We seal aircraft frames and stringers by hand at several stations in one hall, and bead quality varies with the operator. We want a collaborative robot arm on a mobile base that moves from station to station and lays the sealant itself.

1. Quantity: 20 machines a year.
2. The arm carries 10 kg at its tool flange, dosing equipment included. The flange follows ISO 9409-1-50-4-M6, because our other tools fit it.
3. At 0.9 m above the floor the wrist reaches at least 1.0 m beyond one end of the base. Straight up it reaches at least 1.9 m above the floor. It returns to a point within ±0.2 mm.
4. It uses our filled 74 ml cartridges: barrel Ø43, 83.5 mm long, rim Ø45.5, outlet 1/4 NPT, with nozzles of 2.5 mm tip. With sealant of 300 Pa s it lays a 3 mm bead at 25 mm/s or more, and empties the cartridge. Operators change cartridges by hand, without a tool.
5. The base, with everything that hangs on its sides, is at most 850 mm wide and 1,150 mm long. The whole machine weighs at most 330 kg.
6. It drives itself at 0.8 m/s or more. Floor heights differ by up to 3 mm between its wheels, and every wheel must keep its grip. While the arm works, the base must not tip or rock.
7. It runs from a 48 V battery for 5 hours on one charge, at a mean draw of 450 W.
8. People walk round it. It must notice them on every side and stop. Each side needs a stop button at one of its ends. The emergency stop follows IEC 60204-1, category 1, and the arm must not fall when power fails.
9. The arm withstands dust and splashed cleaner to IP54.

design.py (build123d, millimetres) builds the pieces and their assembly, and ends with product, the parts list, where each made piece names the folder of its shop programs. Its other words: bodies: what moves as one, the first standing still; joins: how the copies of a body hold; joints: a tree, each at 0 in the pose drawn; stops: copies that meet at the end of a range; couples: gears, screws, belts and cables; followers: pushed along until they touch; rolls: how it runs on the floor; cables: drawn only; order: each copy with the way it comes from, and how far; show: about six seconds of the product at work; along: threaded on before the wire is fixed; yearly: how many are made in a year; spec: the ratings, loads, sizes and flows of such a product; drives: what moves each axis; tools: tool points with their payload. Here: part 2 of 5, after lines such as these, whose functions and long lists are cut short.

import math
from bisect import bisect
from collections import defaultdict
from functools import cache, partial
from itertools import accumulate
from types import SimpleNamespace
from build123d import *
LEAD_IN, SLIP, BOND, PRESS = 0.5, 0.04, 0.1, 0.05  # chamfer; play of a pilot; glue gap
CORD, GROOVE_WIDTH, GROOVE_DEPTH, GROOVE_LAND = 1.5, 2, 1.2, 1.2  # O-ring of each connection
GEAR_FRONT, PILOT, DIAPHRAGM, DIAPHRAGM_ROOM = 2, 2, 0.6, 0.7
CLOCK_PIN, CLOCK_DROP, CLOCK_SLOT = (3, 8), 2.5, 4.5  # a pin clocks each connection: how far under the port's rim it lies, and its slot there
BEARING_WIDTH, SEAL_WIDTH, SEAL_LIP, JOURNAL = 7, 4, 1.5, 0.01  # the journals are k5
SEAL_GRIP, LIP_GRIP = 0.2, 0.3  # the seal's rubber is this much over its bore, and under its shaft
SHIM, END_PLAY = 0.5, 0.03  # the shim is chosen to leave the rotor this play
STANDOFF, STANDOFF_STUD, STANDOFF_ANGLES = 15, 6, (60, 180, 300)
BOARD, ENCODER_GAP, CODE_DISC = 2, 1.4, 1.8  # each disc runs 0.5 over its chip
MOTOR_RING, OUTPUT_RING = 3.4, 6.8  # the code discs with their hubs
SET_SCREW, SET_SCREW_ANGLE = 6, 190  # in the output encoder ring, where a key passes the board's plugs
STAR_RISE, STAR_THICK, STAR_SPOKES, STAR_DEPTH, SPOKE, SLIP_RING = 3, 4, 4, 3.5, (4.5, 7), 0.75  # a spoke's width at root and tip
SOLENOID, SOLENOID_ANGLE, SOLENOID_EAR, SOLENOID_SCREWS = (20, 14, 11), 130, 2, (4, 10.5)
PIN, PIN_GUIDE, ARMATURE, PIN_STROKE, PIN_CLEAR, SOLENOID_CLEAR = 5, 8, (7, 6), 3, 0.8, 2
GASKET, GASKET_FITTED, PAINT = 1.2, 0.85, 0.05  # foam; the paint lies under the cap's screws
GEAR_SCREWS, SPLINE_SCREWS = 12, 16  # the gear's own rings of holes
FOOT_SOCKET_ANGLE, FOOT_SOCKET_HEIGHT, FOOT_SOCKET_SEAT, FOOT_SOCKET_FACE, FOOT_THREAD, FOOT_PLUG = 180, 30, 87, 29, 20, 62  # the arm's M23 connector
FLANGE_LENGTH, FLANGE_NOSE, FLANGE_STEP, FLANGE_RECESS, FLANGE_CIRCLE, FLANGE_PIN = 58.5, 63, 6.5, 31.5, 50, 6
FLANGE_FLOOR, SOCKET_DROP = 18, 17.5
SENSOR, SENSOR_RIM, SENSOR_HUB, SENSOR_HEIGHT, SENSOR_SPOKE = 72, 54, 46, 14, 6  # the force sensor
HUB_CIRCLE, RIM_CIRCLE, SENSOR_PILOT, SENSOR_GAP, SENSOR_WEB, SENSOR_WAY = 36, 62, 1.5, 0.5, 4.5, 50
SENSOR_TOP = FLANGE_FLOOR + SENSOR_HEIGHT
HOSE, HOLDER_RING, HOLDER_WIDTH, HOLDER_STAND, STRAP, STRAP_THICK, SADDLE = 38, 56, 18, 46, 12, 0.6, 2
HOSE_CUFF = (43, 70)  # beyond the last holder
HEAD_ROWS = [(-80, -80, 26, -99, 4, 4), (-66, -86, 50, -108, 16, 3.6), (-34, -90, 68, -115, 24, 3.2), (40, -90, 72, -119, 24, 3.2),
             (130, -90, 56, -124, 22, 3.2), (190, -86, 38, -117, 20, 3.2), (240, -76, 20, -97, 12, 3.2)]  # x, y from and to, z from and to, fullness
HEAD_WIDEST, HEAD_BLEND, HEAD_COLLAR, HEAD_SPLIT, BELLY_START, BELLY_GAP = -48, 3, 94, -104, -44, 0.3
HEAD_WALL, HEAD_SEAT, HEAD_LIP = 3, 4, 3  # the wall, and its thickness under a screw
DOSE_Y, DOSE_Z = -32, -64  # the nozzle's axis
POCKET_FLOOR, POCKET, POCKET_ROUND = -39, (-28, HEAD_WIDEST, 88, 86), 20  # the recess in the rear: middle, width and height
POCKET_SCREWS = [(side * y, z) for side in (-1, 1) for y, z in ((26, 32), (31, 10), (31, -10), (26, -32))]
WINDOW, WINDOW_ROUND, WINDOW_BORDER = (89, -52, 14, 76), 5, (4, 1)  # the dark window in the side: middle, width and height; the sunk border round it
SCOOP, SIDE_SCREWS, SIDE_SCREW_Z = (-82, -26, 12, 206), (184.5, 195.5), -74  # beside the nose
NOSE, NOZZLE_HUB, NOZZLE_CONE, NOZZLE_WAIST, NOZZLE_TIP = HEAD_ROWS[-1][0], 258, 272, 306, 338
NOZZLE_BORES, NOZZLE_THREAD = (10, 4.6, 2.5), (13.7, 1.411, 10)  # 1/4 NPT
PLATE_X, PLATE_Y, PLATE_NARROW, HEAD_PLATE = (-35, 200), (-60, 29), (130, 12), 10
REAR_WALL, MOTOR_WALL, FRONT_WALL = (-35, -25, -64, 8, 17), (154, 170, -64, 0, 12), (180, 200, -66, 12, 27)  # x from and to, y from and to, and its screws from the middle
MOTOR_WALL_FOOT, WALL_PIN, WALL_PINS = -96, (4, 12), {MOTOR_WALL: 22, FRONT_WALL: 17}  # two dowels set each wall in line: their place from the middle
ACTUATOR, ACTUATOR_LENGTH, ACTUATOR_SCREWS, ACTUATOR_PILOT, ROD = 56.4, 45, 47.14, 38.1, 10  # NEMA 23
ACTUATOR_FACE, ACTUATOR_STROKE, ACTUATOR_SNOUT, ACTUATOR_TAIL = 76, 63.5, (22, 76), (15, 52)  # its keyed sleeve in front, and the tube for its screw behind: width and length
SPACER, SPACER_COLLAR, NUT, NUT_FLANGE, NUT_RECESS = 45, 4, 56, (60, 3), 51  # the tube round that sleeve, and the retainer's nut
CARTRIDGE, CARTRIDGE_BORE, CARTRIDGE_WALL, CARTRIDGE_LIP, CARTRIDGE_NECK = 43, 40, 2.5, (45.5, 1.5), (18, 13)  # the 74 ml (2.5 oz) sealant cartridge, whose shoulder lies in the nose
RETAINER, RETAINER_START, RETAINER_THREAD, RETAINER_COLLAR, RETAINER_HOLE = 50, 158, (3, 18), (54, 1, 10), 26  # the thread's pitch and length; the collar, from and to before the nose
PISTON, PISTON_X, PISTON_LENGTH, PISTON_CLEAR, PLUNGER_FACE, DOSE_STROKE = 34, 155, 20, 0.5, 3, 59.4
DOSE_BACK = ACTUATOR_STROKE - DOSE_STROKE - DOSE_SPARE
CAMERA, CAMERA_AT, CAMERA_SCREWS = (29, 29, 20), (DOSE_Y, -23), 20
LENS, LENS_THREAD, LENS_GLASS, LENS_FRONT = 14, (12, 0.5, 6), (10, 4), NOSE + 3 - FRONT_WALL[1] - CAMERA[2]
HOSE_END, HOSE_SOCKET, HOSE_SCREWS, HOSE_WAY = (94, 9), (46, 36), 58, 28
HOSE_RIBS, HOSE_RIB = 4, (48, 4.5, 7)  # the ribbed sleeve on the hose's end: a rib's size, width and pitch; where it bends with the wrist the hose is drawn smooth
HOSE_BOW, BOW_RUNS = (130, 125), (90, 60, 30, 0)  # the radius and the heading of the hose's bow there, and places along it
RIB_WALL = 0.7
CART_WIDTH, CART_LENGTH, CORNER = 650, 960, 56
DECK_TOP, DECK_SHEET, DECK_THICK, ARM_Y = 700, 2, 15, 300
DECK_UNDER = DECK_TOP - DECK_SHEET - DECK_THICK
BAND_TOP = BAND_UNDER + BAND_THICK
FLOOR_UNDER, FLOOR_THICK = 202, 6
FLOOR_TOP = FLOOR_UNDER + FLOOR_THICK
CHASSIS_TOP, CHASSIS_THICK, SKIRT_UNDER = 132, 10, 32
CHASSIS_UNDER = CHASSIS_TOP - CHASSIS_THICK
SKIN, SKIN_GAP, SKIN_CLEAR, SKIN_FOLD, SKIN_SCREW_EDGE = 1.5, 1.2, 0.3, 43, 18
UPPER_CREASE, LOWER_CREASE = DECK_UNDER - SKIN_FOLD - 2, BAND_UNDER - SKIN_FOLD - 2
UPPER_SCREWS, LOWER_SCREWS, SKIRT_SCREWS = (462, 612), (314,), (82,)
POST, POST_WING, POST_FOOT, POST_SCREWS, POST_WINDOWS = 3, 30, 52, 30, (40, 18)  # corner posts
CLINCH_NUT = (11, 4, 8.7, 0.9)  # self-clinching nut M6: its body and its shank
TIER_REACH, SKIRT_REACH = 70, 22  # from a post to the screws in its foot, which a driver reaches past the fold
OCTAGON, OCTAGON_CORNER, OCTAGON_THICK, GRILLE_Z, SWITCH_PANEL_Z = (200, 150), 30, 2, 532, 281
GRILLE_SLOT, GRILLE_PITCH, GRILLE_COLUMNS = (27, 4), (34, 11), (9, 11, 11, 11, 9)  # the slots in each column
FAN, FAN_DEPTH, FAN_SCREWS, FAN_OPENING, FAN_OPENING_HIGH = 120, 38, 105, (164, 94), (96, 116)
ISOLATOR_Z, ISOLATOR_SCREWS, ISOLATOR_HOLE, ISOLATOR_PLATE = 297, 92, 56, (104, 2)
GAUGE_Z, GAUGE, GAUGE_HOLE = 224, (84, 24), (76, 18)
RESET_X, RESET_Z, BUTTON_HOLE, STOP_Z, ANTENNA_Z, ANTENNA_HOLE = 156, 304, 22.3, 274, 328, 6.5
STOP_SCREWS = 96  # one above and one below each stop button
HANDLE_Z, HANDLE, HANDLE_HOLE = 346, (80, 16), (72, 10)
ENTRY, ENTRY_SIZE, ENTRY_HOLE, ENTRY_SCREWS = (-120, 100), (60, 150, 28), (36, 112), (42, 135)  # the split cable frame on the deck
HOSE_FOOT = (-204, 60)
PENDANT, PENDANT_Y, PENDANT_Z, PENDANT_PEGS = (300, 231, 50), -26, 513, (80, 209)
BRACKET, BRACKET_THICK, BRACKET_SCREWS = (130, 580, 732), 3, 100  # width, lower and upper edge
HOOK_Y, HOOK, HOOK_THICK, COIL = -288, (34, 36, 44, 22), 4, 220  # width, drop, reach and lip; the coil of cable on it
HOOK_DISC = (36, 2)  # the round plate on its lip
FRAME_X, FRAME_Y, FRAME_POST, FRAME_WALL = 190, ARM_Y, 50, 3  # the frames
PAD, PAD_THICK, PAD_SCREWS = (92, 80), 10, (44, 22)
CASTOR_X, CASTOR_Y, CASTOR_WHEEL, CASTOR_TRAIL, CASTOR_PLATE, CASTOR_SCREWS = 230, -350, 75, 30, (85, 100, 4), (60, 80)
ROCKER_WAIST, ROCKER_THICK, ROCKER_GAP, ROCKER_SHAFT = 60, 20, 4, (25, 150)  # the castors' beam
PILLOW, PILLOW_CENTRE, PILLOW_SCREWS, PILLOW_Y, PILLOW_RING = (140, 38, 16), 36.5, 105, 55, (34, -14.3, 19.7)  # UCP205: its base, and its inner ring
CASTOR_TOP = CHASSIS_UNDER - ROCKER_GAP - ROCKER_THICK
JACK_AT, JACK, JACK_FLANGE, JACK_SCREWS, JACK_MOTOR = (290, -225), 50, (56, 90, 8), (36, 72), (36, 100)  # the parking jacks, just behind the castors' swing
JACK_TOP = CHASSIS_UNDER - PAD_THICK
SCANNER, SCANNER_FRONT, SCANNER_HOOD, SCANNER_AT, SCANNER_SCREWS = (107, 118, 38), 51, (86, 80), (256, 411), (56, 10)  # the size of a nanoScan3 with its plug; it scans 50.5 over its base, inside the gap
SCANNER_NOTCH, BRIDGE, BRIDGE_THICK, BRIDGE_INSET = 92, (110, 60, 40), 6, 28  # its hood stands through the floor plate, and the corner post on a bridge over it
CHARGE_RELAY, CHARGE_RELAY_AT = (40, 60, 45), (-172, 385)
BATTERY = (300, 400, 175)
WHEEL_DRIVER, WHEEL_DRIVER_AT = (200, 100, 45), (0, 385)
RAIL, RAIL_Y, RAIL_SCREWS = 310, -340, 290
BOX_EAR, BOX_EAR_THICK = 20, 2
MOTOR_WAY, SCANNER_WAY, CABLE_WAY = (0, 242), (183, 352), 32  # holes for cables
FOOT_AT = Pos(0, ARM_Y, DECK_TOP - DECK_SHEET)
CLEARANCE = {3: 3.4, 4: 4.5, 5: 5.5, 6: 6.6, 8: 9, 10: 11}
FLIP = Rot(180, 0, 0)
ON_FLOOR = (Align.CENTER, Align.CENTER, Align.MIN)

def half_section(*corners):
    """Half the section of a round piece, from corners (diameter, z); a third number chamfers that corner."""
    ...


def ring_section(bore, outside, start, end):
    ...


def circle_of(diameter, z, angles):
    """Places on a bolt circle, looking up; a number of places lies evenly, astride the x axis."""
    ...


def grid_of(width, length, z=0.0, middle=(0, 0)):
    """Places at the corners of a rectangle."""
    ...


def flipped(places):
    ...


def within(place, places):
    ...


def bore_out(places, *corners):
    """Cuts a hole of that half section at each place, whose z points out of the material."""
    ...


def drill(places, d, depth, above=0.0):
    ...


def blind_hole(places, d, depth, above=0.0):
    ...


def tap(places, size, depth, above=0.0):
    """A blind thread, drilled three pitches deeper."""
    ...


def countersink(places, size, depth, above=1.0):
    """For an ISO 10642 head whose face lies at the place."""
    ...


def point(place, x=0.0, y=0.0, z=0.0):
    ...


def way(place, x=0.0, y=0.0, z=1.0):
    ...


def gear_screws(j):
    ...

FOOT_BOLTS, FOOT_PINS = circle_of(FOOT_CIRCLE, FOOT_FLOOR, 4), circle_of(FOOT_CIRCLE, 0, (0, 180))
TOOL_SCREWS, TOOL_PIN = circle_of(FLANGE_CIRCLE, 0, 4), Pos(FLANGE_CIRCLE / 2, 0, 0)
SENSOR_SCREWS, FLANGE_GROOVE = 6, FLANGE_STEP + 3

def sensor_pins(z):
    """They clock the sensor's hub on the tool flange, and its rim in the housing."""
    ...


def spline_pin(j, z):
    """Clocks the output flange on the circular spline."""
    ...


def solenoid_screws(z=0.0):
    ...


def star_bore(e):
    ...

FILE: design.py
# ---------------------------------------------------------------- bought parts of the joints


def ring(bore, outside, start, end):
    with BuildPart() as part:
        revolve(ring_section(bore, outside, start, end), Axis.Z)
    return part.part


def race(j, play=0.0):
    """The vee on which the crossed rollers run, from front to rear."""
    d, middle = j.spline - 2 + play, (j.spline_end + j.bearing_end) / 2
    return [(d, middle - 4), (d + 8, middle), (d, middle + 4)]


def circular_spline(j):
    with BuildPart() as part:
        revolve(half_section((j.flexspline + 0.4, GEAR_FRONT), (j.spline, GEAR_FRONT, 0.3), (j.spline, j.spline_end, 1.5), (j.flexspline + 0.4, j.spline_end)), Axis.Z)
        drill(flipped(circle_of(j.spline_circle, GEAR_FRONT, SPLINE_SCREWS)), j.spline_screw[0], j.spline_width)
        drill([spline_pin(j, GEAR_FRONT) * FLIP], CLOCK_PIN[0] + SLIP, CLOCK_PIN[1] / 2 + 1)
    return part.part


def roller_inner_ring(j):
    vee = race(j)
    with BuildPart() as part:
        revolve(half_section((j.flexspline + 3, j.spline_end), (vee[0][0], j.spline_end), *vee, (vee[0][0], j.bearing_end - 1), (j.flexspline + 3, j.bearing_end - 1)), Axis.Z)
    return part.part


def roller_outer_ring(j):
    vee = race(j, 0.08)
    with BuildPart() as part:
        revolve(half_section((vee[0][0], j.spline_end), (j.gear - SLIP, j.spline_end, 0.3), (j.gear - SLIP, j.bearing_end), (vee[0][0], j.bearing_end), *vee[::-1]), Axis.Z)
        drill(gear_screws(j), CLEARANCE[j.gear_screw[0]], j.bearing_width)
    return part.part


def flexspline(j):
    inside, floor = j.flexspline - 1.2, j.bearing_end + DIAPHRAGM
    with BuildPart() as part:
        revolve(half_section((inside, GEAR_FRONT + 0.5), (j.flexspline, GEAR_FRONT + 0.5), (j.flexspline, j.bearing_end),
                             (j.gear - 0.4, j.bearing_end), (j.gear - 0.4, j.gear_end), (j.hat_recess, j.gear_end), (j.hat_recess, floor), (inside, floor)), Axis.Z)
        drill(flipped(circle_of(j.gear_circle, j.bearing_end, GEAR_SCREWS)), CLEARANCE[j.gear_screw[0]], j.hat_flange)
    return part.part


def wave_generator(j):
    """The oval cam with its thin bearing is drawn round"""
    bore, start = j.nose, GEAR_FRONT + 2
    with BuildPart() as part:
        revolve(half_section((bore, start), (j.flexspline - 1.4, start), (j.flexspline - 1.4, j.spline_end), (bore + 8, j.spline_end), (bore + 8, j.spline_end + 4), (bore, j.spline_end + 4)), Axis.Z)
    return part.part


def stator(j):
    """Lamination stack between its potted end turns."""
    bore, turns = j.rotor + 1.2, j.stator - 4
    with BuildPart() as part:
        revolve(half_section((bore + 2, j.stack_start - j.end_turns), (turns, j.stack_start - j.end_turns, 1.5), (turns, j.stack_start), (j.stator, j.stack_start), (j.stator, j.stack_end),
                             (turns, j.stack_end), (turns, j.stack_end + j.end_turns, 1.5), (bore + 2, j.stack_end + j.end_turns), (bore + 2, j.stack_end), (bore, j.stack_end),
                             (bore, j.stack_start), (bore + 2, j.stack_start)), Axis.Z)
    return part.part


def rotor(j):
    return ring(j.end.shoulder + BOND, j.rotor, j.stack_start, j.stack_end + 1)


def ball_track(e, play=0.0):
    d, middle = e.inner_ring + play, BEARING_WIDTH / 2
    return [(d, middle - 1), (d - 1.6, middle - 0.5), (d - 1.6, middle + 0.5), (d, middle + 1)]


def bearing_inner(e):
    with BuildPart() as part:
        revolve(half_section((e.shaft, 0, 0.3), (e.inner_ring, 0), *ball_track(e), (e.inner_ring, BEARING_WIDTH), (e.shaft, BEARING_WIDTH, 0.3)), Axis.Z)
    return part.part


def bearing_outer(e):
    """Outer ring with its balls and shields."""
    with BuildPart() as part:
        revolve(half_section((e.outer_ring, 0), (e.bearing, 0, 0.3), (e.bearing, BEARING_WIDTH, 0.3), (e.outer_ring, BEARING_WIDTH), (e.outer_ring, BEARING_WIDTH - 0.3),
                             (e.inner_ring + 0.06, BEARING_WIDTH - 0.3), *ball_track(e, 0.06)[::-1], (e.inner_ring + 0.06, 0.3), (e.outer_ring, 0.3)), Axis.Z)
    return part.part


def shaft_seal(shaft, bore):
    """Its open side, at z = 0, faces the grease."""
    with BuildPart() as part:
        revolve(half_section((bore - 1.6, 0), (bore + SEAL_GRIP, 0), (bore + SEAL_GRIP, SEAL_WIDTH, 0.3), (shaft + 1.6, SEAL_WIDTH), (shaft - LIP_GRIP, 1.4), (shaft - LIP_GRIP, 1), (shaft + 1.4, 1),
                             (shaft + 2.8, SEAL_WIDTH - 1), (bore - 1.6, SEAL_WIDTH - 1)), Axis.Z)
    return part.part


def bearing_shim(e):
    return ring(e.outer_ring, e.bearing - 0.2, 0, SHIM)


def circlip(e):
    """DIN 471."""
    root, thick, lug = e.circlip
    with BuildPart() as part:
        with BuildSketch():
            with Locations((-lug / 7, 0)):
                Circle(root / 2 + lug * 0.55)
            with Locations((root / 2 + lug / 2 - 0.5, 0)):
                RectangleRounded(lug + 1, 2 * lug + 1, 1.5)
            Circle(root / 2, mode=Mode.SUBTRACT)
            Rectangle(root, 2, align=(Align.MIN, Align.CENTER), mode=Mode.SUBTRACT)
            with Locations(*grid_of(0, lug + 1.4, 0, (root / 2 + lug / 2 - 0.2, 0))):
                Circle(0.9, mode=Mode.SUBTRACT)
        extrude(amount=thick)
    return part.part


def tolerance_ring(e):
    """The brake's clutch: it holds the load, and slips before a blow harms the gear. Its sprung waves are drawn as a plain ring"""
    return ring(e.shaft - 1, star_bore(e) + PRESS, 0, STAR_THICK)


def grommet(hole, wall, bore, rim, lip):
    with BuildPart() as part:
        revolve(half_section((bore, -lip), (hole + rim, -lip, lip / 4), (hole + rim, 0), (hole, 0), (hole, wall), (hole + rim, wall), (hole + rim, wall + lip, lip / 4), (bore, wall + lip)), Axis.Z)
    return part.part


def lead_grommet(e):
    """Grips the motor's three cores where they pass the board."""
    return grommet(e.grommet, BOARD, round(2.15 * e.core, 1), 2, 1)


def cable_bush(hole, length=5):
    """Keeps a cable off the edge of a hole; slit, so that it goes in after the plugs have passed."""
    with BuildPart() as part:
        revolve(half_section((hole - 1.6, 1, 0.3), (hole + 1.8, 1), (hole + 1.8, 0), (hole - BOND, 0), (hole - BOND, -length, 0.3), (hole - 1.6, -length)), Axis.Z)
        Box(hole, 0.3, 3 * length, align=(Align.MIN, Align.CENTER, Align.CENTER), mode=Mode.SUBTRACT)
    return part.part


def motor_encoder_ring(e):
    """A code disc with two magnet tracks on a steel back, which shields it; the tracks lie at z = 0."""
    bore = e.shaft - 2 + BOND / 2
    with BuildPart() as part:
        revolve(half_section((bore, -MOTOR_RING), (e.shaft + 3, -MOTOR_RING), (e.shaft + 3, -CODE_DISC), (e.encoder, -CODE_DISC), (e.encoder, 0), (bore, 0)), Axis.Z)
    return part.part


def set_screw_place(e):
    return Pos(e.tube / 2 + SET_SCREW, 0, (CODE_DISC + OUTPUT_RING) / 2) * Rot(0, 90, 0)


def output_encoder_ring(e):
    """The same disc on a higher hub. A set screw holds it, so that its gap can be set and the board under it changed; the screw's soft tip spares the thin tube."""
    bore, hub = e.tube + BOND / 2, e.tube + 2 * SET_SCREW
    with BuildPart() as part:
        revolve(half_section((bore, 0, 0.3), (e.encoder, 0), (e.encoder, CODE_DISC), (hub, CODE_DISC), (hub, OUTPUT_RING), (bore, OUTPUT_RING)), Axis.Z)
        drill([set_screw_place(e)], 3, SET_SCREW + 1)
    return part.part


def make_solenoid():
    length, width, height = SOLENOID
    with BuildPart() as part:
        Box(length, width, height, align=(Align.MIN, Align.CENTER, Align.MIN))
        with BuildSketch():
            with Locations((SOLENOID_SCREWS[0], 0)):
                SlotCenterToCenter(2 * SOLENOID_SCREWS[1], 7, rotation=90)
        extrude(amount=SOLENOID_EAR)
        drill(solenoid_screws(SOLENOID_EAR), CLEARANCE[3], SOLENOID_EAR)
        bore_out([PIN_AT], (PIN + 0.1, 0), (PIN + 0.1, -PIN_GUIDE), (ARMATURE[0] + 0.1, -PIN_GUIDE), (ARMATURE[0] + 0.1, PIN_TAIL), (0, PIN_TAIL))
    return part.part


PIN_AT, PIN_TAIL = Pos(0, 0, STAR_RISE + STAR_THICK / 2) * Rot(0, -90, 0), -PIN_GUIDE - PIN_STROKE - ARMATURE[1]


def make_brake_pin():
    """A hardened bolt in a long guide. The coil holds it drawn in, and its spring throws it out when the power fails."""
    collar = PIN_TAIL + ARMATURE[1]
    return knob((ARMATURE[0], PIN_TAIL), (ARMATURE[0], collar), (PIN, collar), (PIN, SOLENOID_CLEAR - PIN_CLEAR, 0.2))


def make_standoff():
    with BuildPart() as part:
        with BuildSketch():
            RegularPolygon(2.75, 6, major_radius=False)
        extrude(amount=STANDOFF)
        Cylinder(1.5, STANDOFF_STUD, align=(Align.CENTER, Align.CENTER, Align.MAX))
        drill([Pos(0, 0, STANDOFF)], 3, 7)
    return part.part


def o_ring(bore, cord=CORD):
    with BuildPart() as part:
        Torus((bore + cord) / 2, cord / 2)
    return part.part


def make_tool_socket():
    with BuildPart() as part:
        revolve(half_section((0, -7), (8, -7), (8, 0), (11, 0), (11, 3, 0.5), (8, 3), (8, 11), (5.5, 11), (5.5, 5), (0, 5)), Axis.Z)
    return part.part


def make_force_sensor():
    """All that the tool feels passes the four gauged spokes between hub and rim. The amplifier and the tool's supply lie in the hub."""
    under, hub_top = FLANGE_FLOOR + SENSOR_PILOT + SENSOR_GAP, SENSOR_TOP - SENSOR_GAP
    with BuildPart() as part:
        revolve(half_section((0, FLANGE_FLOOR), (SENSOR_HUB - SLIP, FLANGE_FLOOR, 0.3), (SENSOR_HUB - SLIP, hub_top), (0, hub_top)), Axis.Z)
        with Locations((0, 0, (under + SENSOR_TOP) / 2)), PolarLocations(0, 2, 45, 180):
            Box(SENSOR_RIM + 2, SENSOR_SPOKE, SENSOR_SPOKE)
        revolve(half_section((SENSOR_RIM, under), (SENSOR - SLIP, under), (SENSOR - SLIP, SENSOR_TOP, LEAD_IN), (SENSOR_RIM, SENSOR_TOP)), Axis.Z)
        drill(circle_of(HUB_CIRCLE, hub_top, SENSOR_SCREWS), CLEARANCE[4], SENSOR_HEIGHT)
        drill(circle_of(RIM_CIRCLE, SENSOR_TOP, SENSOR_SCREWS), 4, 10)
        drill([sensor_pins(FLANGE_FLOOR)[0] * FLIP, sensor_pins(SENSOR_TOP)[1]], CLOCK_PIN[0] + SLIP, CLOCK_PIN[1] / 2 + 1)
    return part.part


def make_foot_socket():
    """M23 panel socket for the arm's supply and bus."""
    with BuildPart() as part:
        with BuildSketch():
            RegularPolygon(12, 6, major_radius=False)
        extrude(amount=9)
        revolve(half_section((0, -10), (FOOT_THREAD, -10, 1), (FOOT_THREAD, 0), (23, 0), (23, 20, LEAD_IN), (18, 20), (18, 11), (0, 11)), Axis.Z)
    return part.part


def make_foot_plug():
    with BuildPart() as part:
        revolve(half_section((0, 11), (17.9, 11), (17.9, 20), (23, 20), (23, 11), (27, 11, 1), (27, 30, 1), (24, 30), (24, 52), (18, 54), (18, FOOT_PLUG, 2), (0, FOOT_PLUG)), Axis.Z)
    return part.part


# ================================================================ the dosing head


def head_section(x, y0, y1, z0, z1, n):
    """A rounded outline across x."""
    y, half, mid, edges = (y0 + y1) / 2, (y1 - y0) / 2, HEAD_WIDEST, []
    for high in (z1 - mid, z0 - mid):
        turns = [k * math.pi / 400 for k in range(401)]
        rise = [abs(math.sin(t)) ** (2 / n) if 0 < k < 400 else 0 for k, t in enumerate(turns)]
        fine = [Vector(x, y + half * math.copysign(abs(math.cos(t)) ** (2 / n), math.cos(t)), mid + high * r) for t, r in zip(turns, rise)]
        run = [0, *accumulate((b - a).length for a, b in zip(fine, fine[1:]))]
        spots = [(bisect(run, s := run[-1] * k / 12) - 1, s) for k in range(1, 12)]
        points = [fine[0], *(fine[i] + (fine[i + 1] - fine[i]) * ((s - run[i]) / (run[i + 1] - run[i])) for i, s in spots), fine[-1]]
        ways = [Vector(0, 0, sign * high).normalized() * (run[-1] / 12) for sign in (1, -1)]
        edges.append(Edge.make_spline(points, ways, parameters=list(range(13)), scale=False))
    return Face(Wire(edges))


def even(rows, count=24):
    """Rows at even steps, on curves that pass through the given ones and never overshoot them."""
    steps = [math.hypot(b[0] - a[0], max(abs(v - u) for u, v in zip(a[1:5], b[1:5]))) for a, b in zip(rows, rows[1:])]
    rates = [[(v - u) / h for u, v in zip(a, b)] for a, b, h in zip(rows, rows[1:], steps)]
    slopes = [rates[0], *([2 * p * q / (p + q) if p * q > 0 else 0 for p, q in zip(a, b)] for a, b in zip(rates, rates[1:])), rates[-1]]
    out = []
    for i in range(count):
        s, k = i * sum(steps) / (count - 1), 0
        while k < len(steps) - 1 and s > steps[k]:
            s, k = s - steps[k], k + 1
        t, h = s / steps[k], steps[k]
        out.append([(1 + 2 * t) * (1 - t) ** 2 * a + t * (1 - t) ** 2 * h * p + t * t * (3 - 2 * t) * b + t * t * (t - 1) * h * q for a, b, p, q in zip(rows[k], rows[k + 1], slopes[k], slopes[k + 1])])
    return out


@cache
def head_body(wall=0.0):
    """The head's outer body; with a wall, the room inside it."""
    rows, last = HEAD_ROWS, len(HEAD_ROWS) - 1
    if wall:
        slope = lambda k, i: (rows[min(k + 1, last)][i] - rows[max(k - 1, 0)][i]) / (rows[min(k + 1, last)][0] - rows[max(k - 1, 0)][0])
        rows = [(r[0] + wall * ((k == 0) - (k == last)), *(r[i] + wall * math.hypot(1, slope(k, i)) * (1 if i % 2 else -1) for i in range(1, 5)), r[5]) for k, r in enumerate(rows)]
    with BuildPart() as body:
        loft([head_section(*row) for row in even(rows)])
    return body.part


def pocket_sketch(x, more=0.0):
    y, z, width, height = POCKET
    with BuildSketch(Plane.YZ.offset(x)) as sketch:
        with Locations((y, z)):
            RectangleRounded(width + 2 * more, height + 2 * more, POCKET_ROUND + more)
    return sketch.sketch


FORWARD = Rot(0, 90, 0)  # turns z toward the nozzle
DOSE_AT = Pos(0, DOSE_Y, DOSE_Z) * FORWARD
REAR_SCREWS = [Pos(POCKET_FLOOR, POCKET[0] + y, POCKET[1] + z) * FORWARD * FLIP for y, z in POCKET_SCREWS]
NOSE_SCREWS = [Pos(x, FRONT_WALL[2] - HEAD_SEAT, SIDE_SCREW_Z) * Rot(90, 0, 0) for x in SIDE_SCREWS]
HOSE_END_AT = Pos(*HOSE_END, 0)
PLATE_UNDER = -HEAD_PLATE


def wall_screws(wall, z):
    x0, x1, y0, y1, screws = wall
    return grid_of(0, 2 * screws, z, ((x0 + x1) / 2, (y0 + y1) / 2))


def wall_pins(wall, z):
    return wall_screws((*wall[:4], WALL_PINS[wall]), z)


BELLY_SCREWS = flipped(wall_screws(REAR_WALL, HEAD_SPLIT - HEAD_SEAT) + wall_screws(FRONT_WALL, HEAD_SPLIT - HEAD_SEAT))

PLATE_SCREWS = [screw for wall in (REAR_WALL, MOTOR_WALL, FRONT_WALL) for screw in wall_screws(wall, -4.5)]


def window_sketch(less=0.0):
    x, z, width, height = WINDOW
    with BuildSketch(Plane.XZ.offset(60)) as sketch:
        with Locations((x, z)):
            RectangleRounded(width - 2 * less, height - 2 * less, WINDOW_ROUND - less)
    return sketch.sketch


SCOOP_AT = Pos(SCOOP[3], *SCOOP[:2]) * FORWARD
TOP_OPENINGS = [(Pos(0, 0, FLANGE_STEP - 1), HEAD_COLLAR), (HOSE_END_AT, HOSE_SOCKET[0] + 4)]


def belly_space(gap=0.0):
    """All that lies under the hood's rim."""
    with BuildPart() as space:
        with Locations((BELLY_START + gap, 0, HEAD_SPLIT)):
            Box(2 * NOSE, 2 * NOSE, NOSE, align=(Align.MIN, Align.CENTER, Align.MAX))
    return space.part


def head_room():
    """The room in the hood, open toward the belly, with the walls round the rear pocket and the scoop, and the boss of the two side screws."""
    with BuildPart() as room:
        add(head_body(HEAD_WALL))
        split(bisect_by=Plane.XY.offset(HEAD_SPLIT + HEAD_LIP), keep=Keep.TOP)
        mouth = split(room.faces().filter_by(Plane.XY)[0], Plane.YZ.offset(BELLY_START), Keep.TOP, Mode.PRIVATE)
        extrude(mouth, amount=2 * HEAD_LIP, dir=(0, 0, -1))
        split(bisect_by=Plane.YZ.offset(HEAD_ROWS[1][0]), keep=Keep.TOP)
        extrude(pocket_sketch(POCKET_FLOOR + HEAD_SEAT, HEAD_WALL), amount=-60, mode=Mode.SUBTRACT)
        with BuildSketch(Plane.XZ.offset(2 * PAINT - FRONT_WALL[2])):
            with Locations((sum(SIDE_SCREWS) / 2, SIDE_SCREW_Z)):
                SlotCenterToCenter(SIDE_SCREWS[1] - SIDE_SCREWS[0], 13)
        extrude(amount=40, mode=Mode.SUBTRACT)
        drill([SCOOP_AT], SCOOP[2] + 2 * HEAD_WALL, HEAD_WALL, above=50)
    return room.part


def window_border():
    width, depth = WINDOW_BORDER
    with BuildPart() as border:
        extrude(window_sketch(-width), amount=50)
        add(head_body(depth), mode=Mode.SUBTRACT)
    return border.part


def make_head_shell():
    """A hood that comes down over the dosing unit."""
    with BuildPart() as part:
        add(head_body())
        extrude(pocket_sketch(POCKET_FLOOR), amount=-60, mode=Mode.SUBTRACT)
        ends = part.faces().filter_by(Plane.YZ).sort_by(Axis.X)
        fillet(ends[0].edges() + ends[-1].edges(), HEAD_BLEND)
        for cut in (head_room(), belly_space(), window_border()):
            add(cut, mode=Mode.SUBTRACT)
        for place, d in TOP_OPENINGS:
            drill([place], d, 0, above=40)
        extrude(window_sketch(), amount=50, mode=Mode.SUBTRACT)
        drill([SCOOP_AT], SCOOP[2], 0, above=50)
        drill([DOSE_AT * Pos(0, 0, NOSE)], RETAINER + 2, HEAD_WALL + 1, above=1)
        drill([Pos(NOSE, *CAMERA_AT) * FORWARD], LENS + 1, HEAD_WALL + 1, above=1)
        drill(REAR_SCREWS, CLEARANCE[3], HEAD_SEAT)
        bore_out(NOSE_SCREWS, (6.5, 40), (6.5, 0), (CLEARANCE[3], 0), (CLEARANCE[3], -HEAD_SEAT), (0, -HEAD_SEAT))
    return part.part


def belly_room():
    """With a wall at the rear, and four bosses."""
    with BuildPart() as room:
        add(head_body(HEAD_WALL))
        split(bisect_by=Plane.YZ.offset(BELLY_START + BELLY_GAP + HEAD_WALL), keep=Keep.TOP)
        drill(BELLY_SCREWS, 13, 2 * HEAD_SEAT, above=22)
    return room.part


def make_head_belly():
    """The lid through which the tool screws are reached."""
    with BuildPart() as part:
        add(head_body())
        add(belly_space(BELLY_GAP), mode=Mode.INTERSECT)
        add(belly_room(), mode=Mode.SUBTRACT)
        bore_out(BELLY_SCREWS, (8, 30), (8, 0), (CLEARANCE[4], 0), (CLEARANCE[4], -5), (0, -5))
    return part.part


def make_side_window():
    with BuildPart() as part:
        extrude(window_sketch(0.15), amount=50)
        add(head_body(), mode=Mode.INTERSECT)
        add(head_body(HEAD_WALL), mode=Mode.SUBTRACT)
    return part.part


def make_head_plate():
    """Mates with ISO 9409-1-50-4-M6."""
    (x0, x1), (y0, y1), (step, narrow) = PLATE_X, PLATE_Y, PLATE_NARROW
    with BuildPart() as part:
        with BuildSketch():
            Polygon((x0, y0), (x1, y0), (x1, narrow), (step + 40, narrow), (step, y1), (x0, y1), align=None)
            fillet(vertices().sort_by_distance((step + 40, narrow))[0], 20)
            fillet(vertices().filter_by(lambda v: v.X in (x0, step, x1)), 4)
        extrude(amount=-HEAD_PLATE)
        revolve(half_section((0, 0), (FLANGE_RECESS - SLIP, 0), (FLANGE_RECESS - SLIP, 4, LEAD_IN), (0, 4)), Axis.Z)
        drill(TOOL_SCREWS, CLEARANCE[6], HEAD_PLATE)
        drill([TOOL_PIN], FLANGE_PIN, HEAD_PLATE)
        drill([pin for wall in WALL_PINS for pin in wall_pins(wall, 0)], WALL_PIN[0], HEAD_PLATE)
        drill([HOSE_END_AT], HOSE_WAY, HEAD_PLATE)
        drill([HOSE_END_AT * screw for screw in grid_of(HOSE_SCREWS, 0)], 5, HEAD_PLATE)
        bore_out(PLATE_SCREWS, (8, 4.5), (8, 0), (CLEARANCE[4], 0), (CLEARANCE[4], -HEAD_PLATE), (0, -HEAD_PLATE))
    return part.part


def wall_block(wall, foot):
    x0, x1, y0, y1, _ = wall
    with Locations((x0, y0, foot)):
        Box(x1 - x0, y1 - y0, PLATE_UNDER - foot, align=Align.MIN)
    tap(wall_screws(wall, PLATE_UNDER), 4, 9)
    if wall in WALL_PINS:
        blind_hole(wall_pins(wall, PLATE_UNDER), WALL_PIN[0], WALL_PIN[1] / 2 + 1.5)


def make_rear_wall():
    with BuildPart() as part:
        wall_block(REAR_WALL, HEAD_SPLIT)
        tap(flipped(wall_screws(REAR_WALL, HEAD_SPLIT)), 4, 10)
        drill(REAR_SCREWS, 3, HEAD_SEAT + REAR_WALL[1] - REAR_WALL[0])
    return part.part


MOTOR_SCREWS = [DOSE_AT * screw for screw in grid_of(ACTUATOR_SCREWS, ACTUATOR_SCREWS, MOTOR_WALL[1])]
CAMERA_PLACE, CAMERA_HOLES = Pos(FRONT_WALL[1], *CAMERA_AT) * FORWARD, [Pos(side * CAMERA_SCREWS / 2, -side * CAMERA_SCREWS / 2, 0) * FLIP for side in (-1, 1)]
CAMERA_FIXINGS = [CAMERA_PLACE * hole * Pos(0, 0, FRONT_WALL[1] - FRONT_WALL[0]) for hole in CAMERA_HOLES]
CARTRIDGE_START, NUT_START = RETAINER_START - CARTRIDGE_LIP[1], MOTOR_WALL[0] - NUT_FLANGE[1]


def make_motor_wall():
    """Four long screws draw actuator, spacer and the retainer's nut against its rear, so that the dosing force closes here."""
    thick = MOTOR_WALL[1] - MOTOR_WALL[0]
    with BuildPart() as part:
        wall_block(MOTOR_WALL, MOTOR_WALL_FOOT)
        drill([DOSE_AT * Pos(0, 0, MOTOR_WALL[1])], NUT, thick)
        drill(MOTOR_SCREWS, CLEARANCE[4], thick)
    return part.part


def nut_blank(bore):
    (start, end), flange, seat = MOTOR_WALL[:2], NUT_FLANGE[0], NUT + PRESS
    with BuildPart() as part:
        revolve(half_section((NUT_RECESS, NUT_START, LEAD_IN), (flange, NUT_START), (flange, start), (seat, start), (seat, end, LEAD_IN), (RETAINER + 1, end), (bore, end - (RETAINER + 1 - bore) / 2),
                             (bore, CARTRIDGE_START), (NUT_RECESS, CARTRIDGE_START)), Axis.Z)
    return part.part


def make_retainer_nut():
    """Bronze, in which the hard anodised retainer doesn't gall. It is pressed into the motor wall from behind, and can be changed alone."""
    return nut_blank(RETAINER)


def make_actuator_spacer():
    """Sets the actuator back by the length of its sleeve, and centres it in the nut. The piston draws back into it, and the cartridge's lip seats on its end."""
    bore, collar, spigot = ACTUATOR_PILOT + 0.1, NUT_START - SPACER_COLLAR, NUT_RECESS - 0.1
    with BuildPart() as part:
        revolve(half_section((bore, ACTUATOR_FACE, LEAD_IN), (SPACER, ACTUATOR_FACE), (SPACER, collar), (NUT, collar), (NUT, NUT_START), (spigot, NUT_START),
                             (spigot, CARTRIDGE_START, 2), (bore, CARTRIDGE_START)), Axis.Z)
    return part.part


def make_front_wall():
    """Guides the retainer, and carries the camera."""
    thick = FRONT_WALL[1] - FRONT_WALL[0]
    with BuildPart() as part:
        wall_block(FRONT_WALL, HEAD_SPLIT)
        tap(flipped(wall_screws(FRONT_WALL, HEAD_SPLIT)), 4, 10)
        drill([DOSE_AT * Pos(0, 0, FRONT_WALL[1])], RETAINER + 0.4, thick)
        drill(CAMERA_FIXINGS, CLEARANCE[3], thick)
        tap([screw * Pos(0, 0, -HEAD_SEAT) for screw in NOSE_SCREWS], 3, 7)
    return part.part


def make_piston():
    """Along the nozzle's axis, from its rear face. It pushes the cartridge's own plunger, and stays dry; the air passes round it."""
    with BuildPart() as part:
        revolve(half_section((0, 0), (PISTON, 0, 1), (PISTON, PISTON_LENGTH, 2), (0, PISTON_LENGTH)), Axis.Z)
        tap([Location() * FLIP], 6, ROD_STUD + 1.5)
    return part.part


def make_retainer():
    """Takes the cartridge and bears its pressure. The front wall leads it into its nut, where four turns of its knurled collar seat it, and so the cartridge is changed without a tool."""
    collar, start, end = RETAINER_COLLAR
    with BuildPart() as part:
        revolve(half_section((CARTRIDGE + 0.4, RETAINER_START), (RETAINER, RETAINER_START, 1), (RETAINER, NOSE + start), (collar, NOSE + start), (collar, NOSE + end, 1),
                             (RETAINER_HOLE, NOSE + end), (RETAINER_HOLE, NOSE), (CARTRIDGE + 0.4, NOSE)), Axis.Z)
    return part.part


# ---------------------------------------------------------------- bought parts of the head; z runs along the nozzle's axis

ROD_COLLAR, ROD_STUD, ROD_BACK = (13, 8), 10, ACTUATOR_FACE + 1 + DOSE_BACK  # the square collar that keeps the rod from turning, and where it begins
TAIL_END, PLUNGER_BACK, NECK_END = ACTUATOR_FACE - ACTUATOR_LENGTH - ACTUATOR_TAIL[1], PISTON_X + PISTON_LENGTH + PISTON_CLEAR, NOSE + CARTRIDGE_NECK[1]


def make_actuator():
    """Stepper with a captive lead screw. Over the whole stroke the screw stays in the rotor's nut, and its collar in the sleeve."""
    face, rear, (snout, length), tail = ACTUATOR_FACE, ACTUATOR_FACE - ACTUATOR_LENGTH, ACTUATOR_SNOUT, ACTUATOR_TAIL[0]
    with BuildPart() as part:
        with BuildSketch(Plane.XY.offset(face)):
            Rectangle(ACTUATOR, ACTUATOR)
            chamfer(vertices(), 2)
        extrude(amount=-ACTUATOR_LENGTH)
        revolve(half_section((0, TAIL_END), (tail, TAIL_END), (tail, rear), (ACTUATOR_PILOT, rear), (ACTUATOR_PILOT, face + 1.6), (snout, face + 1.6), (snout, face + length), (0, face + length)), Axis.Z)
        drill([Pos(0, 0, face + length)], ROD + 0.1, face + length - TAIL_END - 1)
        with BuildSketch(Plane.XY.offset(ROD_BACK - DOSE_BACK)):
            Rectangle(ROD_COLLAR[0] + 0.1, ROD_COLLAR[0] + 0.1)
        extrude(amount=ACTUATOR_STROKE + ROD_COLLAR[1], mode=Mode.SUBTRACT)
        drill(grid_of(ACTUATOR_SCREWS, ACTUATOR_SCREWS, face), 4, 11)
    return part.part


def make_actuator_rod():
    with BuildPart() as part:
        add(knob((ROD, TAIL_END + 2 + DOSE_BACK), (ROD, PISTON_X), (6, PISTON_X), (6, PISTON_X + ROD_STUD)))
        with Locations((0, 0, ROD_BACK)):
            Box(ROD_COLLAR[0], *ROD_COLLAR, align=ON_FLOOR)
    return part.part


def make_cartridge():
    lip, neck, outlet, floor = CARTRIDGE_LIP[0], CARTRIDGE_NECK[0], NOZZLE_THREAD[0], NOSE - CARTRIDGE_WALL
    with BuildPart() as part:
        revolve(half_section((CARTRIDGE_BORE, CARTRIDGE_START, 0.5), (lip, CARTRIDGE_START), (lip, RETAINER_START), (CARTRIDGE, RETAINER_START), (CARTRIDGE, NOSE, 1), (neck, NOSE), (neck, NECK_END),
                             (outlet, NECK_END), (outlet, floor), (CARTRIDGE_BORE, floor)), Axis.Z)
    return part.part


def make_plunger():
    """It comes in the filled cartridge and lies on the sealant, with no air between; it is thrown away with it."""
    with BuildPart() as part:
        revolve(half_section((0, PLUNGER_BACK), (PISTON + 2, PLUNGER_BACK), (PISTON + 2, RETAINER_START, 1), (CARTRIDGE_BORE - SLIP, RETAINER_START),
                             (CARTRIDGE_BORE - SLIP, PLUNGER_BACK + PLUNGER_FACE, 0.5), (0, PLUNGER_BACK + PLUNGER_FACE)), Axis.Z)
    return part.part


def make_nozzle():
    bore, (thread, _, length) = NOZZLE_BORES[0], NOZZLE_THREAD
    with BuildPart() as part:
        revolve(half_section((bore, NECK_END - length), (thread, NECK_END - length, 0.5), (thread, NECK_END), (24, NECK_END), (24, NOZZLE_HUB), (14, NOZZLE_CONE), (bore, NOZZLE_CONE)), Axis.Z)
    return part.part


def make_nozzle_tip():
    with BuildPart() as part:
        revolve(half_section((14, NOZZLE_CONE), (6, NOZZLE_WAIST), (3.5, NOZZLE_TIP), *zip(NOZZLE_BORES[::-1], (NOZZLE_TIP, NOZZLE_WAIST, NOZZLE_CONE))), Axis.Z)
    return part.part


def make_camera():
    with BuildPart() as part:
        Box(*CAMERA, align=ON_FLOOR)
        drill([Pos(0, 0, CAMERA[2])], LENS_THREAD[0], LENS_THREAD[2] + 2)
        drill(CAMERA_HOLES, 3, 7)
    return part.part


def make_lens():
    """The barrel stands just out of the nose, and has the nozzle's tip 23 degrees off its axis."""
    thread, _, length = LENS_THREAD
    with BuildPart() as part:
        revolve(half_section((LENS_GLASS[0], -length), (thread, -length), (thread, 0), (LENS, 0), (LENS, LENS_FRONT, LEAD_IN), (LENS_GLASS[0], LENS_FRONT)), Axis.Z)
    return part.part


def make_lens_glass():
    """Its several glasses are drawn as one"""
    return knob((LENS_GLASS[0], LENS_FRONT - 1 - LENS_GLASS[1]), (LENS_GLASS[0], LENS_FRONT - 1))


def make_hose_socket():
    """Flanged end fitting of the hose."""
    outside, height = HOSE_SOCKET
    with BuildPart() as part:
        with BuildSketch():
            SlotOverall(HOSE_SCREWS + 12, 22)
        extrude(amount=4)
        Cylinder(outside / 2, height, align=ON_FLOOR)
        bore_out([Pos(0, 0, height)], (HOSE + 1, 0), (HOSE + 1, 6 - height), (HOSE_WAY, 6 - height), (HOSE_WAY, -height), (0, -height))
        drill(grid_of(HOSE_SCREWS, 0, 4), CLEARANCE[5], 4)
    return part.part


def hose_bow(run):
    """A place along the hose, from the mouth of the head's fitting."""
    radius, heading = HOSE_BOW
    return Pos(0, 0, HOSE_SOCKET[1]) * Rot(0, 0, heading) * Pos(radius, 0, 0) * Rot(0, math.degrees(run / radius), 0) * Pos(-radius, 0, 0)


def ribbed_bow(inset):
    (outside, width, pitch), (radius, _) = HOSE_RIB, HOSE_BOW
    with BuildPart() as part:
        with BuildSketch(hose_bow(0)):
            Circle(outside / 2 - 3 - inset)
        revolve(axis=Axis(point(hose_bow(0), radius), way(hose_bow(0), 0, 1, 0)), revolution_arc=math.degrees(HOSE_RIBS * pitch / radius))
        with Locations(*(hose_bow((k + 0.5) * pitch) for k in range(HOSE_RIBS))):
            Cylinder(outside / 2 - inset, width - 2 * inset)
    return part.part


def make_hose_sleeve():
    """A length of corrugated conduit on the head's fitting."""
    with BuildPart() as part:
        add(ribbed_bow(0))
        add(ribbed_bow(RIB_WALL), mode=Mode.SUBTRACT)
    return part.part


def make_hose_cuff():
    """Guards the hose where it passes the first wrist; it is bonded to the last holder."""
    (outside, length), start = HOSE_CUFF, HOLDER_WIDTH / 2
    with BuildPart() as part:
        revolve(half_section((HOSE + 1, start), (HOLDER_RING - 2, start), (HOLDER_RING - 2, start + 2), (outside, start + 4), (outside, start + length - 5),
                             (outside + 3, start + length - 4), (outside + 3, start + length, 1), (HOSE + 1, start + length, 1)), Axis.Z)
    return part.part


def make_deck_socket():
    """The fitting at the hose's other end: its flange is screwed under the deck, and its mouth lies flush in the deck's top."""
    (outside, height), mouth = HOSE_SOCKET, DECK_TOP - DECK_UNDER
    with BuildPart() as part:
        with BuildSketch():
            SlotOverall(HOSE_SCREWS + 12, 22)
        extrude(amount=-4)
        with Locations((0, 0, mouth - height)):
            Cylinder(outside / 2, height, align=ON_FLOOR)
        bore_out([Pos(0, 0, mouth)], (HOSE + 3, 0), (HOSE + 1, -1), (HOSE + 1, 6 - height), (HOSE_WAY, 6 - height), (HOSE_WAY, -height), (0, -height))
        drill(grid_of(HOSE_SCREWS, 0), CLEARANCE[5], 4)
    return part.part


# ================================================================ the vehicle's skin
# A wall's x runs along it, its y up from the floor, and its z inward from the skin's outer face.


def wall_at(x, y, inward):
    return Location(Plane((x, y, 0), x_dir=Vector(0, 0, 1).cross(Vector(*inward, 0)), z_dir=(*inward, 0)))


FRONT, REAR = wall_at(0, -CART_LENGTH / 2, (0, 1)), wall_at(0, CART_LENGTH / 2, (0, -1))
LEFT, RIGHT = wall_at(-CART_WIDTH / 2, 0, (1, 0)), wall_at(CART_WIDTH / 2, 0, (-1, 0))
CORNERS = [wall_at(x * (CART_WIDTH - CORNER) / 2, y * (CART_LENGTH - CORNER) / 2, (-x, -y)) for x, y in ((1, -1), (-1, 1), (-1, -1), (1, 1))]
STOP_CORNERS, ANTENNA_CORNERS = CORNERS[:2], CORNERS[2:]
SIDE_WIDTH, END_WIDTH, CORNER_WIDTH = CART_LENGTH - 2 * CORNER, CART_WIDTH - 2 * CORNER, CORNER * math.sqrt(2)
UPPER_POST_AT, LOWER_POST_AT = Pos(0, BAND_TOP, SKIN), Pos(0, FLOOR_TOP, SKIN)
SCANNER_POST_AT = LOWER_POST_AT * Pos(0, BRIDGE[2], 0)
SKIRT_POST_AT = Pos(0, CHASSIS_UNDER, SKIN) * Rot(0, 0, 180)


def post_feet(reach):
    return [Pos(side * POST_SCREWS / 2, POST, reach) * Rot(-90, 0, 0) for side in (-1, 1)]


def setback(angle, thick):
    """From a bend's outer corner to its start; the inner radius is one thickness."""
    return 2 * thick * math.tan(math.radians(angle / 2))


def bent_up(angle, thick):
    return Pos(0, 0, 2 * thick) * Rot(angle, 0, 0) * Pos(0, 0, -2 * thick)


def flange(edge, width, length, angle, thick, taper=0.0):
    """Bends a flange up from an edge (x along it, y off the flat), and gives the same frame on the flange."""
    turned = bent_up(angle, thick)
    with BuildPart() as bent:
        with BuildSketch(Plane.XZ):
            Rectangle(width, thick, align=(Align.CENTER, Align.MIN))
        revolve(axis=Axis((0, 0, 2 * thick), (1, 0, 0)), revolution_arc=angle)
        with BuildSketch(Plane(turned)):
            Polygon((-width / 2, 0), (width / 2, 0), (width / 2 - taper, length), (taper - width / 2, length), align=None)
        extrude(amount=thick)
    with Locations(edge):
        add(bent.part)
    return edge * turned


def panel_screws(width, heights):
    return [Pos(side * (width / 2 - SKIN_SCREW_EDGE), y, 0) * FLIP for side in (-1, 1) for y in heights]


def panel(width, bottom, crease, heights=(), openings=None, corner=False):
    """One skin of a tier, whose top folds inward. A corner's flap lies flatter, so that it meets its neighbours along straight seams."""
    angle, run = (math.degrees(math.atan(math.sqrt(2))), SKIN_FOLD * math.sqrt(3)) if corner else (45, SKIN_FOLD * math.sqrt(2))
    top = crease - setback(angle, SKIN)
    with BuildPart() as part:
        with BuildSketch():
            with Locations((0, bottom)):
                Rectangle(width - 2 * SKIN_GAP, top - bottom, align=(Align.CENTER, Align.MIN))
            if openings:
                add(openings, mode=Mode.SUBTRACT)
        extrude(amount=SKIN)
        if heights:
            drill(panel_screws(width, heights), CLEARANCE[6] + 0.4, SKIN)
        flange(Pos(0, top, 0), width - 2 * SKIN_GAP, run - setback(angle, SKIN), angle, SKIN, 0 if corner else SKIN_FOLD)
    return part.part


UPPER_BOTTOM = BAND_TOP + SKIN_CLEAR
FAN_FIXINGS = grid_of(FAN_SCREWS, FAN_SCREWS, 0, (0, GRILLE_Z))
ISOLATOR_FIXINGS = grid_of(ISOLATOR_SCREWS, ISOLATOR_SCREWS, 0, (0, ISOLATOR_Z))
STOP_FIXINGS = flipped(grid_of(0, STOP_SCREWS, 0, (0, STOP_Z)))


def round_opening(d, x, y):
    with BuildSketch() as opening:
        with Locations((x, y)):
            Circle(d / 2)
    return opening.sketch


def switch_openings(more=0.0):
    with BuildSketch() as openings:
        add(round_opening(ISOLATOR_HOLE, 0, ISOLATOR_Z))
        with Locations((0, GAUGE_Z)):
            RectangleRounded(GAUGE_HOLE[0] + more, GAUGE_HOLE[1], 2)
        with Locations(*ISOLATOR_FIXINGS):
            Circle(CLEARANCE[4] / 2)
    return openings.sketch


def make_upper_side_panel():
    return panel(SIDE_WIDTH, UPPER_BOTTOM, UPPER_CREASE, UPPER_SCREWS)


def make_upper_end_panel():
    with BuildSketch() as openings:
        with Locations((0, GRILLE_Z)):
            RectangleRounded(*FAN_OPENING, 3)
            RectangleRounded(*FAN_OPENING_HIGH, 3)
        with Locations(*FAN_FIXINGS):
            Circle(CLEARANCE[4] / 2)
    return panel(END_WIDTH, UPPER_BOTTOM, UPPER_CREASE, UPPER_SCREWS, openings.sketch)


def make_upper_corner():
    return panel(CORNER_WIDTH, UPPER_BOTTOM, UPPER_CREASE, corner=True)


def make_lower_side_panel():
    with BuildSketch() as openings:
        with Locations((0, HANDLE_Z)):
            RectangleRounded(*HANDLE_HOLE, 2)
    return panel(SIDE_WIDTH, FLOOR_UNDER, LOWER_CREASE, LOWER_SCREWS, openings.sketch)


def make_lower_front_panel():
    with BuildSketch() as openings:
        add(switch_openings())
        add(round_opening(BUTTON_HOLE, -RESET_X, RESET_Z))
    return panel(END_WIDTH, FLOOR_UNDER, LOWER_CREASE, LOWER_SCREWS, openings.sketch)


def make_lower_rear_panel():
    """With the hole for the charging socket."""
    return panel(END_WIDTH, FLOOR_UNDER, LOWER_CREASE, LOWER_SCREWS, round_opening(BUTTON_HOLE, -RESET_X, RESET_Z))


def make_stop_corner():
    with BuildSketch() as openings:
        add(round_opening(BUTTON_HOLE, 0, STOP_Z))
        with Locations(*on_plate(STOP_FIXINGS, 0)):
            Circle(CLEARANCE[4] / 2)
    return panel(CORNER_WIDTH, FLOOR_UNDER, LOWER_CREASE, openings=openings.sketch, corner=True)


def make_antenna_corner():
    return panel(CORNER_WIDTH, FLOOR_UNDER, LOWER_CREASE, openings=round_opening(ANTENNA_HOLE, 0, ANTENNA_Z), corner=True)


def skirt(width, heights=SKIRT_SCREWS):
    with BuildPart() as part:
        with BuildSketch():
            with Locations((0, SKIRT_UNDER)):
                Rectangle(width - SKIN_GAP * 1.5, CHASSIS_TOP - SKIRT_UNDER, align=(Align.CENTER, Align.MIN))
        extrude(amount=SKIN)
        if heights:
            drill(panel_screws(width, heights), CLEARANCE[6] + 0.4, SKIN)
    return part.part


def make_side_skirt():
    return skirt(SIDE_WIDTH)


def make_end_skirt():
    return skirt(END_WIDTH)


def make_corner_skirt():
    return skirt(CORNER_WIDTH, ())


POST_INSET = SKIN * math.tan(math.radians(22.5)) + setback(45, POST)
NUT_HEIGHTS = {"Upper": [y - BAND_TOP for y in UPPER_SCREWS], "Lower": [y - FLOOR_TOP for y in LOWER_SCREWS], "Scanner": [y - FLOOR_TOP - BRIDGE[2] for y in LOWER_SCREWS],
               "Skirt": [CHASSIS_UNDER - y for y in SKIRT_SCREWS]}


def wing_edges(y):
    return [Pos(side * (CORNER_WIDTH / 2 - POST_INSET), y, 0) * Rot(0, 0, -90 * side) for side in (-1, 1)]


def post_nuts(tier):
    return [edge * bent_up(45, POST) * Pos(0, SKIN_SCREW_EDGE - POST_INSET, POST) for y in NUT_HEIGHTS[tier] for edge in wing_edges(y)]


def corner_post(tier, height, reach, windows=()):
    """Stands on its foot behind a corner; clinch nuts in its wings take the screws of the two panels beside it."""
    half, start = CORNER_WIDTH / 2 - POST_INSET, 4 * POST
    with BuildPart() as part:
        with BuildSketch():
            with Locations((0, start)):
                Rectangle(2 * half, height - start, align=(Align.CENTER, Align.MIN))
            with Locations((0, 2 * POST)):
                Rectangle(POST_FOOT, start, align=(Align.CENTER, Align.MIN))
            for d, y in windows:
                add(round_opening(d, 0, y), mode=Mode.SUBTRACT)
        extrude(amount=POST)
        for edge in wing_edges((start + height) / 2):
            flange(edge, height - start, POST_WING, 45, POST)
        drill(post_nuts(tier), CLINCH_NUT[2], POST)
        flange(Pos(0, 2 * POST, 0) * Rot(0, 0, 180), POST_FOOT, reach + 4, 90, POST)
        drill(post_feet(reach), CLEARANCE[6] + 0.4, POST)
    return part.part


def make_upper_post():
    return corner_post("Upper", UPPER_CREASE - BAND_TOP - 6, TIER_REACH)


def make_lower_post():
    screws = [(4, screw.position.Y - FLOOR_TOP) for screw in STOP_FIXINGS]
    return corner_post("Lower", LOWER_CREASE - FLOOR_TOP - 6, TIER_REACH, [(POST_WINDOWS[0], STOP_Z - FLOOR_TOP), *screws])


def make_scanner_post():
    foot = FLOOR_TOP + BRIDGE[2]
    return corner_post("Scanner", LOWER_CREASE - foot - 6, TIER_REACH, [(POST_WINDOWS[1], ANTENNA_Z - foot)])


def make_skirt_post():
    return corner_post("Skirt", CHASSIS_UNDER - SKIRT_UNDER - 4, SKIRT_REACH)


def octagon(width, length, corner, middle=(0, 0)):
    with BuildSketch() as outline:
        with Locations(middle):
            Rectangle(width, length)
        chamfer(outline.vertices(), corner)
    return outline.sketch


def make_grille():
    with BuildPart() as part:
        with BuildSketch():
            add(octagon(*OCTAGON, OCTAGON_CORNER, (0, GRILLE_Z)))
            for column, slots in enumerate(GRILLE_COLUMNS, -(len(GRILLE_COLUMNS) // 2)):
                with Locations((column * GRILLE_PITCH[0], GRILLE_Z)), GridLocations(*GRILLE_PITCH, 1, slots):
                    SlotOverall(*GRILLE_SLOT, mode=Mode.SUBTRACT)
            with Locations(*FAN_FIXINGS):
                Circle(CLEARANCE[4] / 2, mode=Mode.SUBTRACT)
        extrude(amount=OCTAGON_THICK)
    return part.part


def make_switch_panel():
    with BuildPart() as part:
        with BuildSketch():
            add(octagon(*OCTAGON, OCTAGON_CORNER, (0, SWITCH_PANEL_Z)))
            add(switch_openings(more=1.6), mode=Mode.SUBTRACT)
        extrude(amount=OCTAGON_THICK)
    return part.part


DECK_MIDDLE = DECK_UNDER + DECK_THICK / 2
BRACKET_AT, HOOK_AT = LEFT * Pos(PENDANT_Y, 0, 0) * Rot(0, 180, 0), LEFT * Pos(HOOK_Y, 0, 0) * Rot(0, 180, 0)  # z outward
BRACKET_FIXINGS, HOOK_FIXINGS = grid_of(BRACKET_SCREWS, 0, BRACKET_THICK, (0, DECK_MIDDLE)), grid_of(HOOK[0] / 2, 0, HOOK_THICK, (0, DECK_MIDDLE))
PEG, PEG_Z = 10, PENDANT_Z + PENDANT_PEGS[1]
HOOK_TIP = Pos(0, DECK_TOP - DECK_SHEET - HOOK[1] + HOOK[3] - 7, HOOK[2])


def make_pendant_bracket():
    width, bottom, top = BRACKET
    with BuildPart() as part:
        with BuildSketch():
            with Locations((0, (bottom + top) / 2)):
                RectangleRounded(width, top - bottom, 8)
            with Locations(*grid_of(PENDANT_PEGS[0], 0, 0, (0, PEG_Z + 10.2))):
                SlotCenterToCenter(20, PEG + 0.4, rotation=90, mode=Mode.SUBTRACT)
        extrude(amount=BRACKET_THICK)
        countersink(BRACKET_FIXINGS, 4, BRACKET_THICK)
    return part.part


def make_cable_hook():
    width, drop, reach, lip = HOOK
    thick, top = HOOK_THICK, DECK_TOP - DECK_SHEET
    with BuildPart() as part:
        with BuildSketch():
            with Locations((0, top)):
                Rectangle(width, drop - 2 * thick, align=(Align.CENTER, Align.MAX))
        extrude(amount=thick)
        shelf = flange(Pos(0, top - drop + 2 * thick, 0) * Rot(0, 0, 180), width, reach - 4 * thick, 90, thick)
        flange(shelf * Pos(0, reach - 4 * thick, 0), width, lip - 2 * thick, 90, thick, taper=6)
        drill(HOOK_FIXINGS, CLEARANCE[4], thick)
        drill([HOOK_TIP], 5, thick)
    return part.part


def make_hook_disc():
    with BuildPart() as part:
        with BuildSketch():
            Circle(HOOK_DISC[0] / 2)
            Circle(CLEARANCE[5] / 2, mode=Mode.SUBTRACT)
        extrude(amount=HOOK_DISC[1])
    return part.part


# ================================================================ the vehicle's plates and frames; each plate stands on z = 0


def plan(inset=0.0):
    return octagon(CART_WIDTH - 2 * inset, CART_LENGTH - 2 * inset, CORNER - inset * (2 - math.sqrt(2)))

def on_plate(places, z):
    """The same places, seen from above on a plate's face."""
    return [Pos(place.position.X, place.position.Y, z) for place in places]


def post_screws(post_at, reach=TIER_REACH, corners=CORNERS):
    return [corner * post_at * foot for corner in corners for foot in post_feet(reach)]


def ear_screws(size, middle, z):
    """Where a boxed unit is screwed down by its two ears."""
    return grid_of(size[0] + BOX_EAR, size[1] - 30, z, middle)


FRAME_POSTS = grid_of(2 * FRAME_X, 2 * FRAME_Y)
PAD_PLACES = [post * Rot(0, 0, 180 * (post.position.X < 0)) for post in FRAME_POSTS]
PAD_HOLES = [Pos(PAD_SCREWS[0], side * PAD_SCREWS[1], PAD_THICK) for side in (-1, 1)]
FRAME_BOLTS = [pad * hole for pad in PAD_PLACES for hole in PAD_HOLES]
ARM_BOLTS, ARM_PINS = [FOOT_AT * bolt for bolt in FOOT_BOLTS], [FOOT_AT * pin for pin in FOOT_PINS]
ENTRY_FIXINGS = grid_of(*ENTRY_SCREWS, 0, ENTRY)
HOSE_FOOT_AT = Pos(*HOSE_FOOT, DECK_UNDER) * Rot(0, 0, 90)
ROCKER_AT = Pos(0, CASTOR_Y, CHASSIS_UNDER - PILLOW_CENTRE) * Rot(90, 0, 0)  # z along its shaft
ROCKER_RANGE = round(math.degrees(math.asin(ROCKER_GAP / (CASTOR_X + CASTOR_PLATE[0] / 2))), 2)
PILLOW_PLACES = [ROCKER_AT * Rot(0, turn, 0) * Pos(0, 0, PILLOW_Y) for turn in (0, 180)]
PILLOW_HOLES = [Pos(side * PILLOW_SCREWS / 2, PILLOW_CENTRE - PILLOW[2], 0) * Rot(90, 0, 0) for side in (-1, 1)]
PILLOW_FIXINGS = [pillow * hole for pillow in PILLOW_PLACES for hole in PILLOW_HOLES]
CASTOR_PLACES = [Pos(side * CASTOR_X, CASTOR_Y, CASTOR_TOP) for side in (-1, 1)]
CASTOR_FIXINGS = [castor * screw for castor in CASTOR_PLACES for screw in flipped(grid_of(*CASTOR_SCREWS, -CASTOR_PLATE[2]))]
SCANNER_PLACES = [Rot(0, 0, turn) * Pos(*SCANNER_AT, CHASSIS_TOP) * Rot(0, 0, -45) for turn in (180, 0)]
SCANNER_HOLES = flipped(grid_of(SCANNER_SCREWS[0], 0, 0, (0, SCANNER_SCREWS[1])))
SCANNER_FIXINGS = [scanner * screw for scanner in SCANNER_PLACES for screw in within(Pos(0, 0, -CHASSIS_THICK), SCANNER_HOLES)]
JACK_PLACES = [Pos(side * JACK_AT[0], JACK_AT[1], JACK_TOP) * Rot(0, 0, 90 - 90 * side) for side in (-1, 1)]  # x outward
SCANNER_WAYS = [Pos(side * SCANNER_WAY[0], side * SCANNER_WAY[1], 0) for side in (-1, 1)]
FLOOR_UNITS = ((BATTERY, (0, 0)), (WHEEL_DRIVER, WHEEL_DRIVER_AT), (CHARGE_RELAY, CHARGE_RELAY_AT))
FLOOR_FIXINGS = [screw for size, middle in FLOOR_UNITS for screw in ear_screws(size, middle, BOX_EAR_THICK)] + grid_of(RAIL_SCREWS, 0, 1, (0, RAIL_Y))
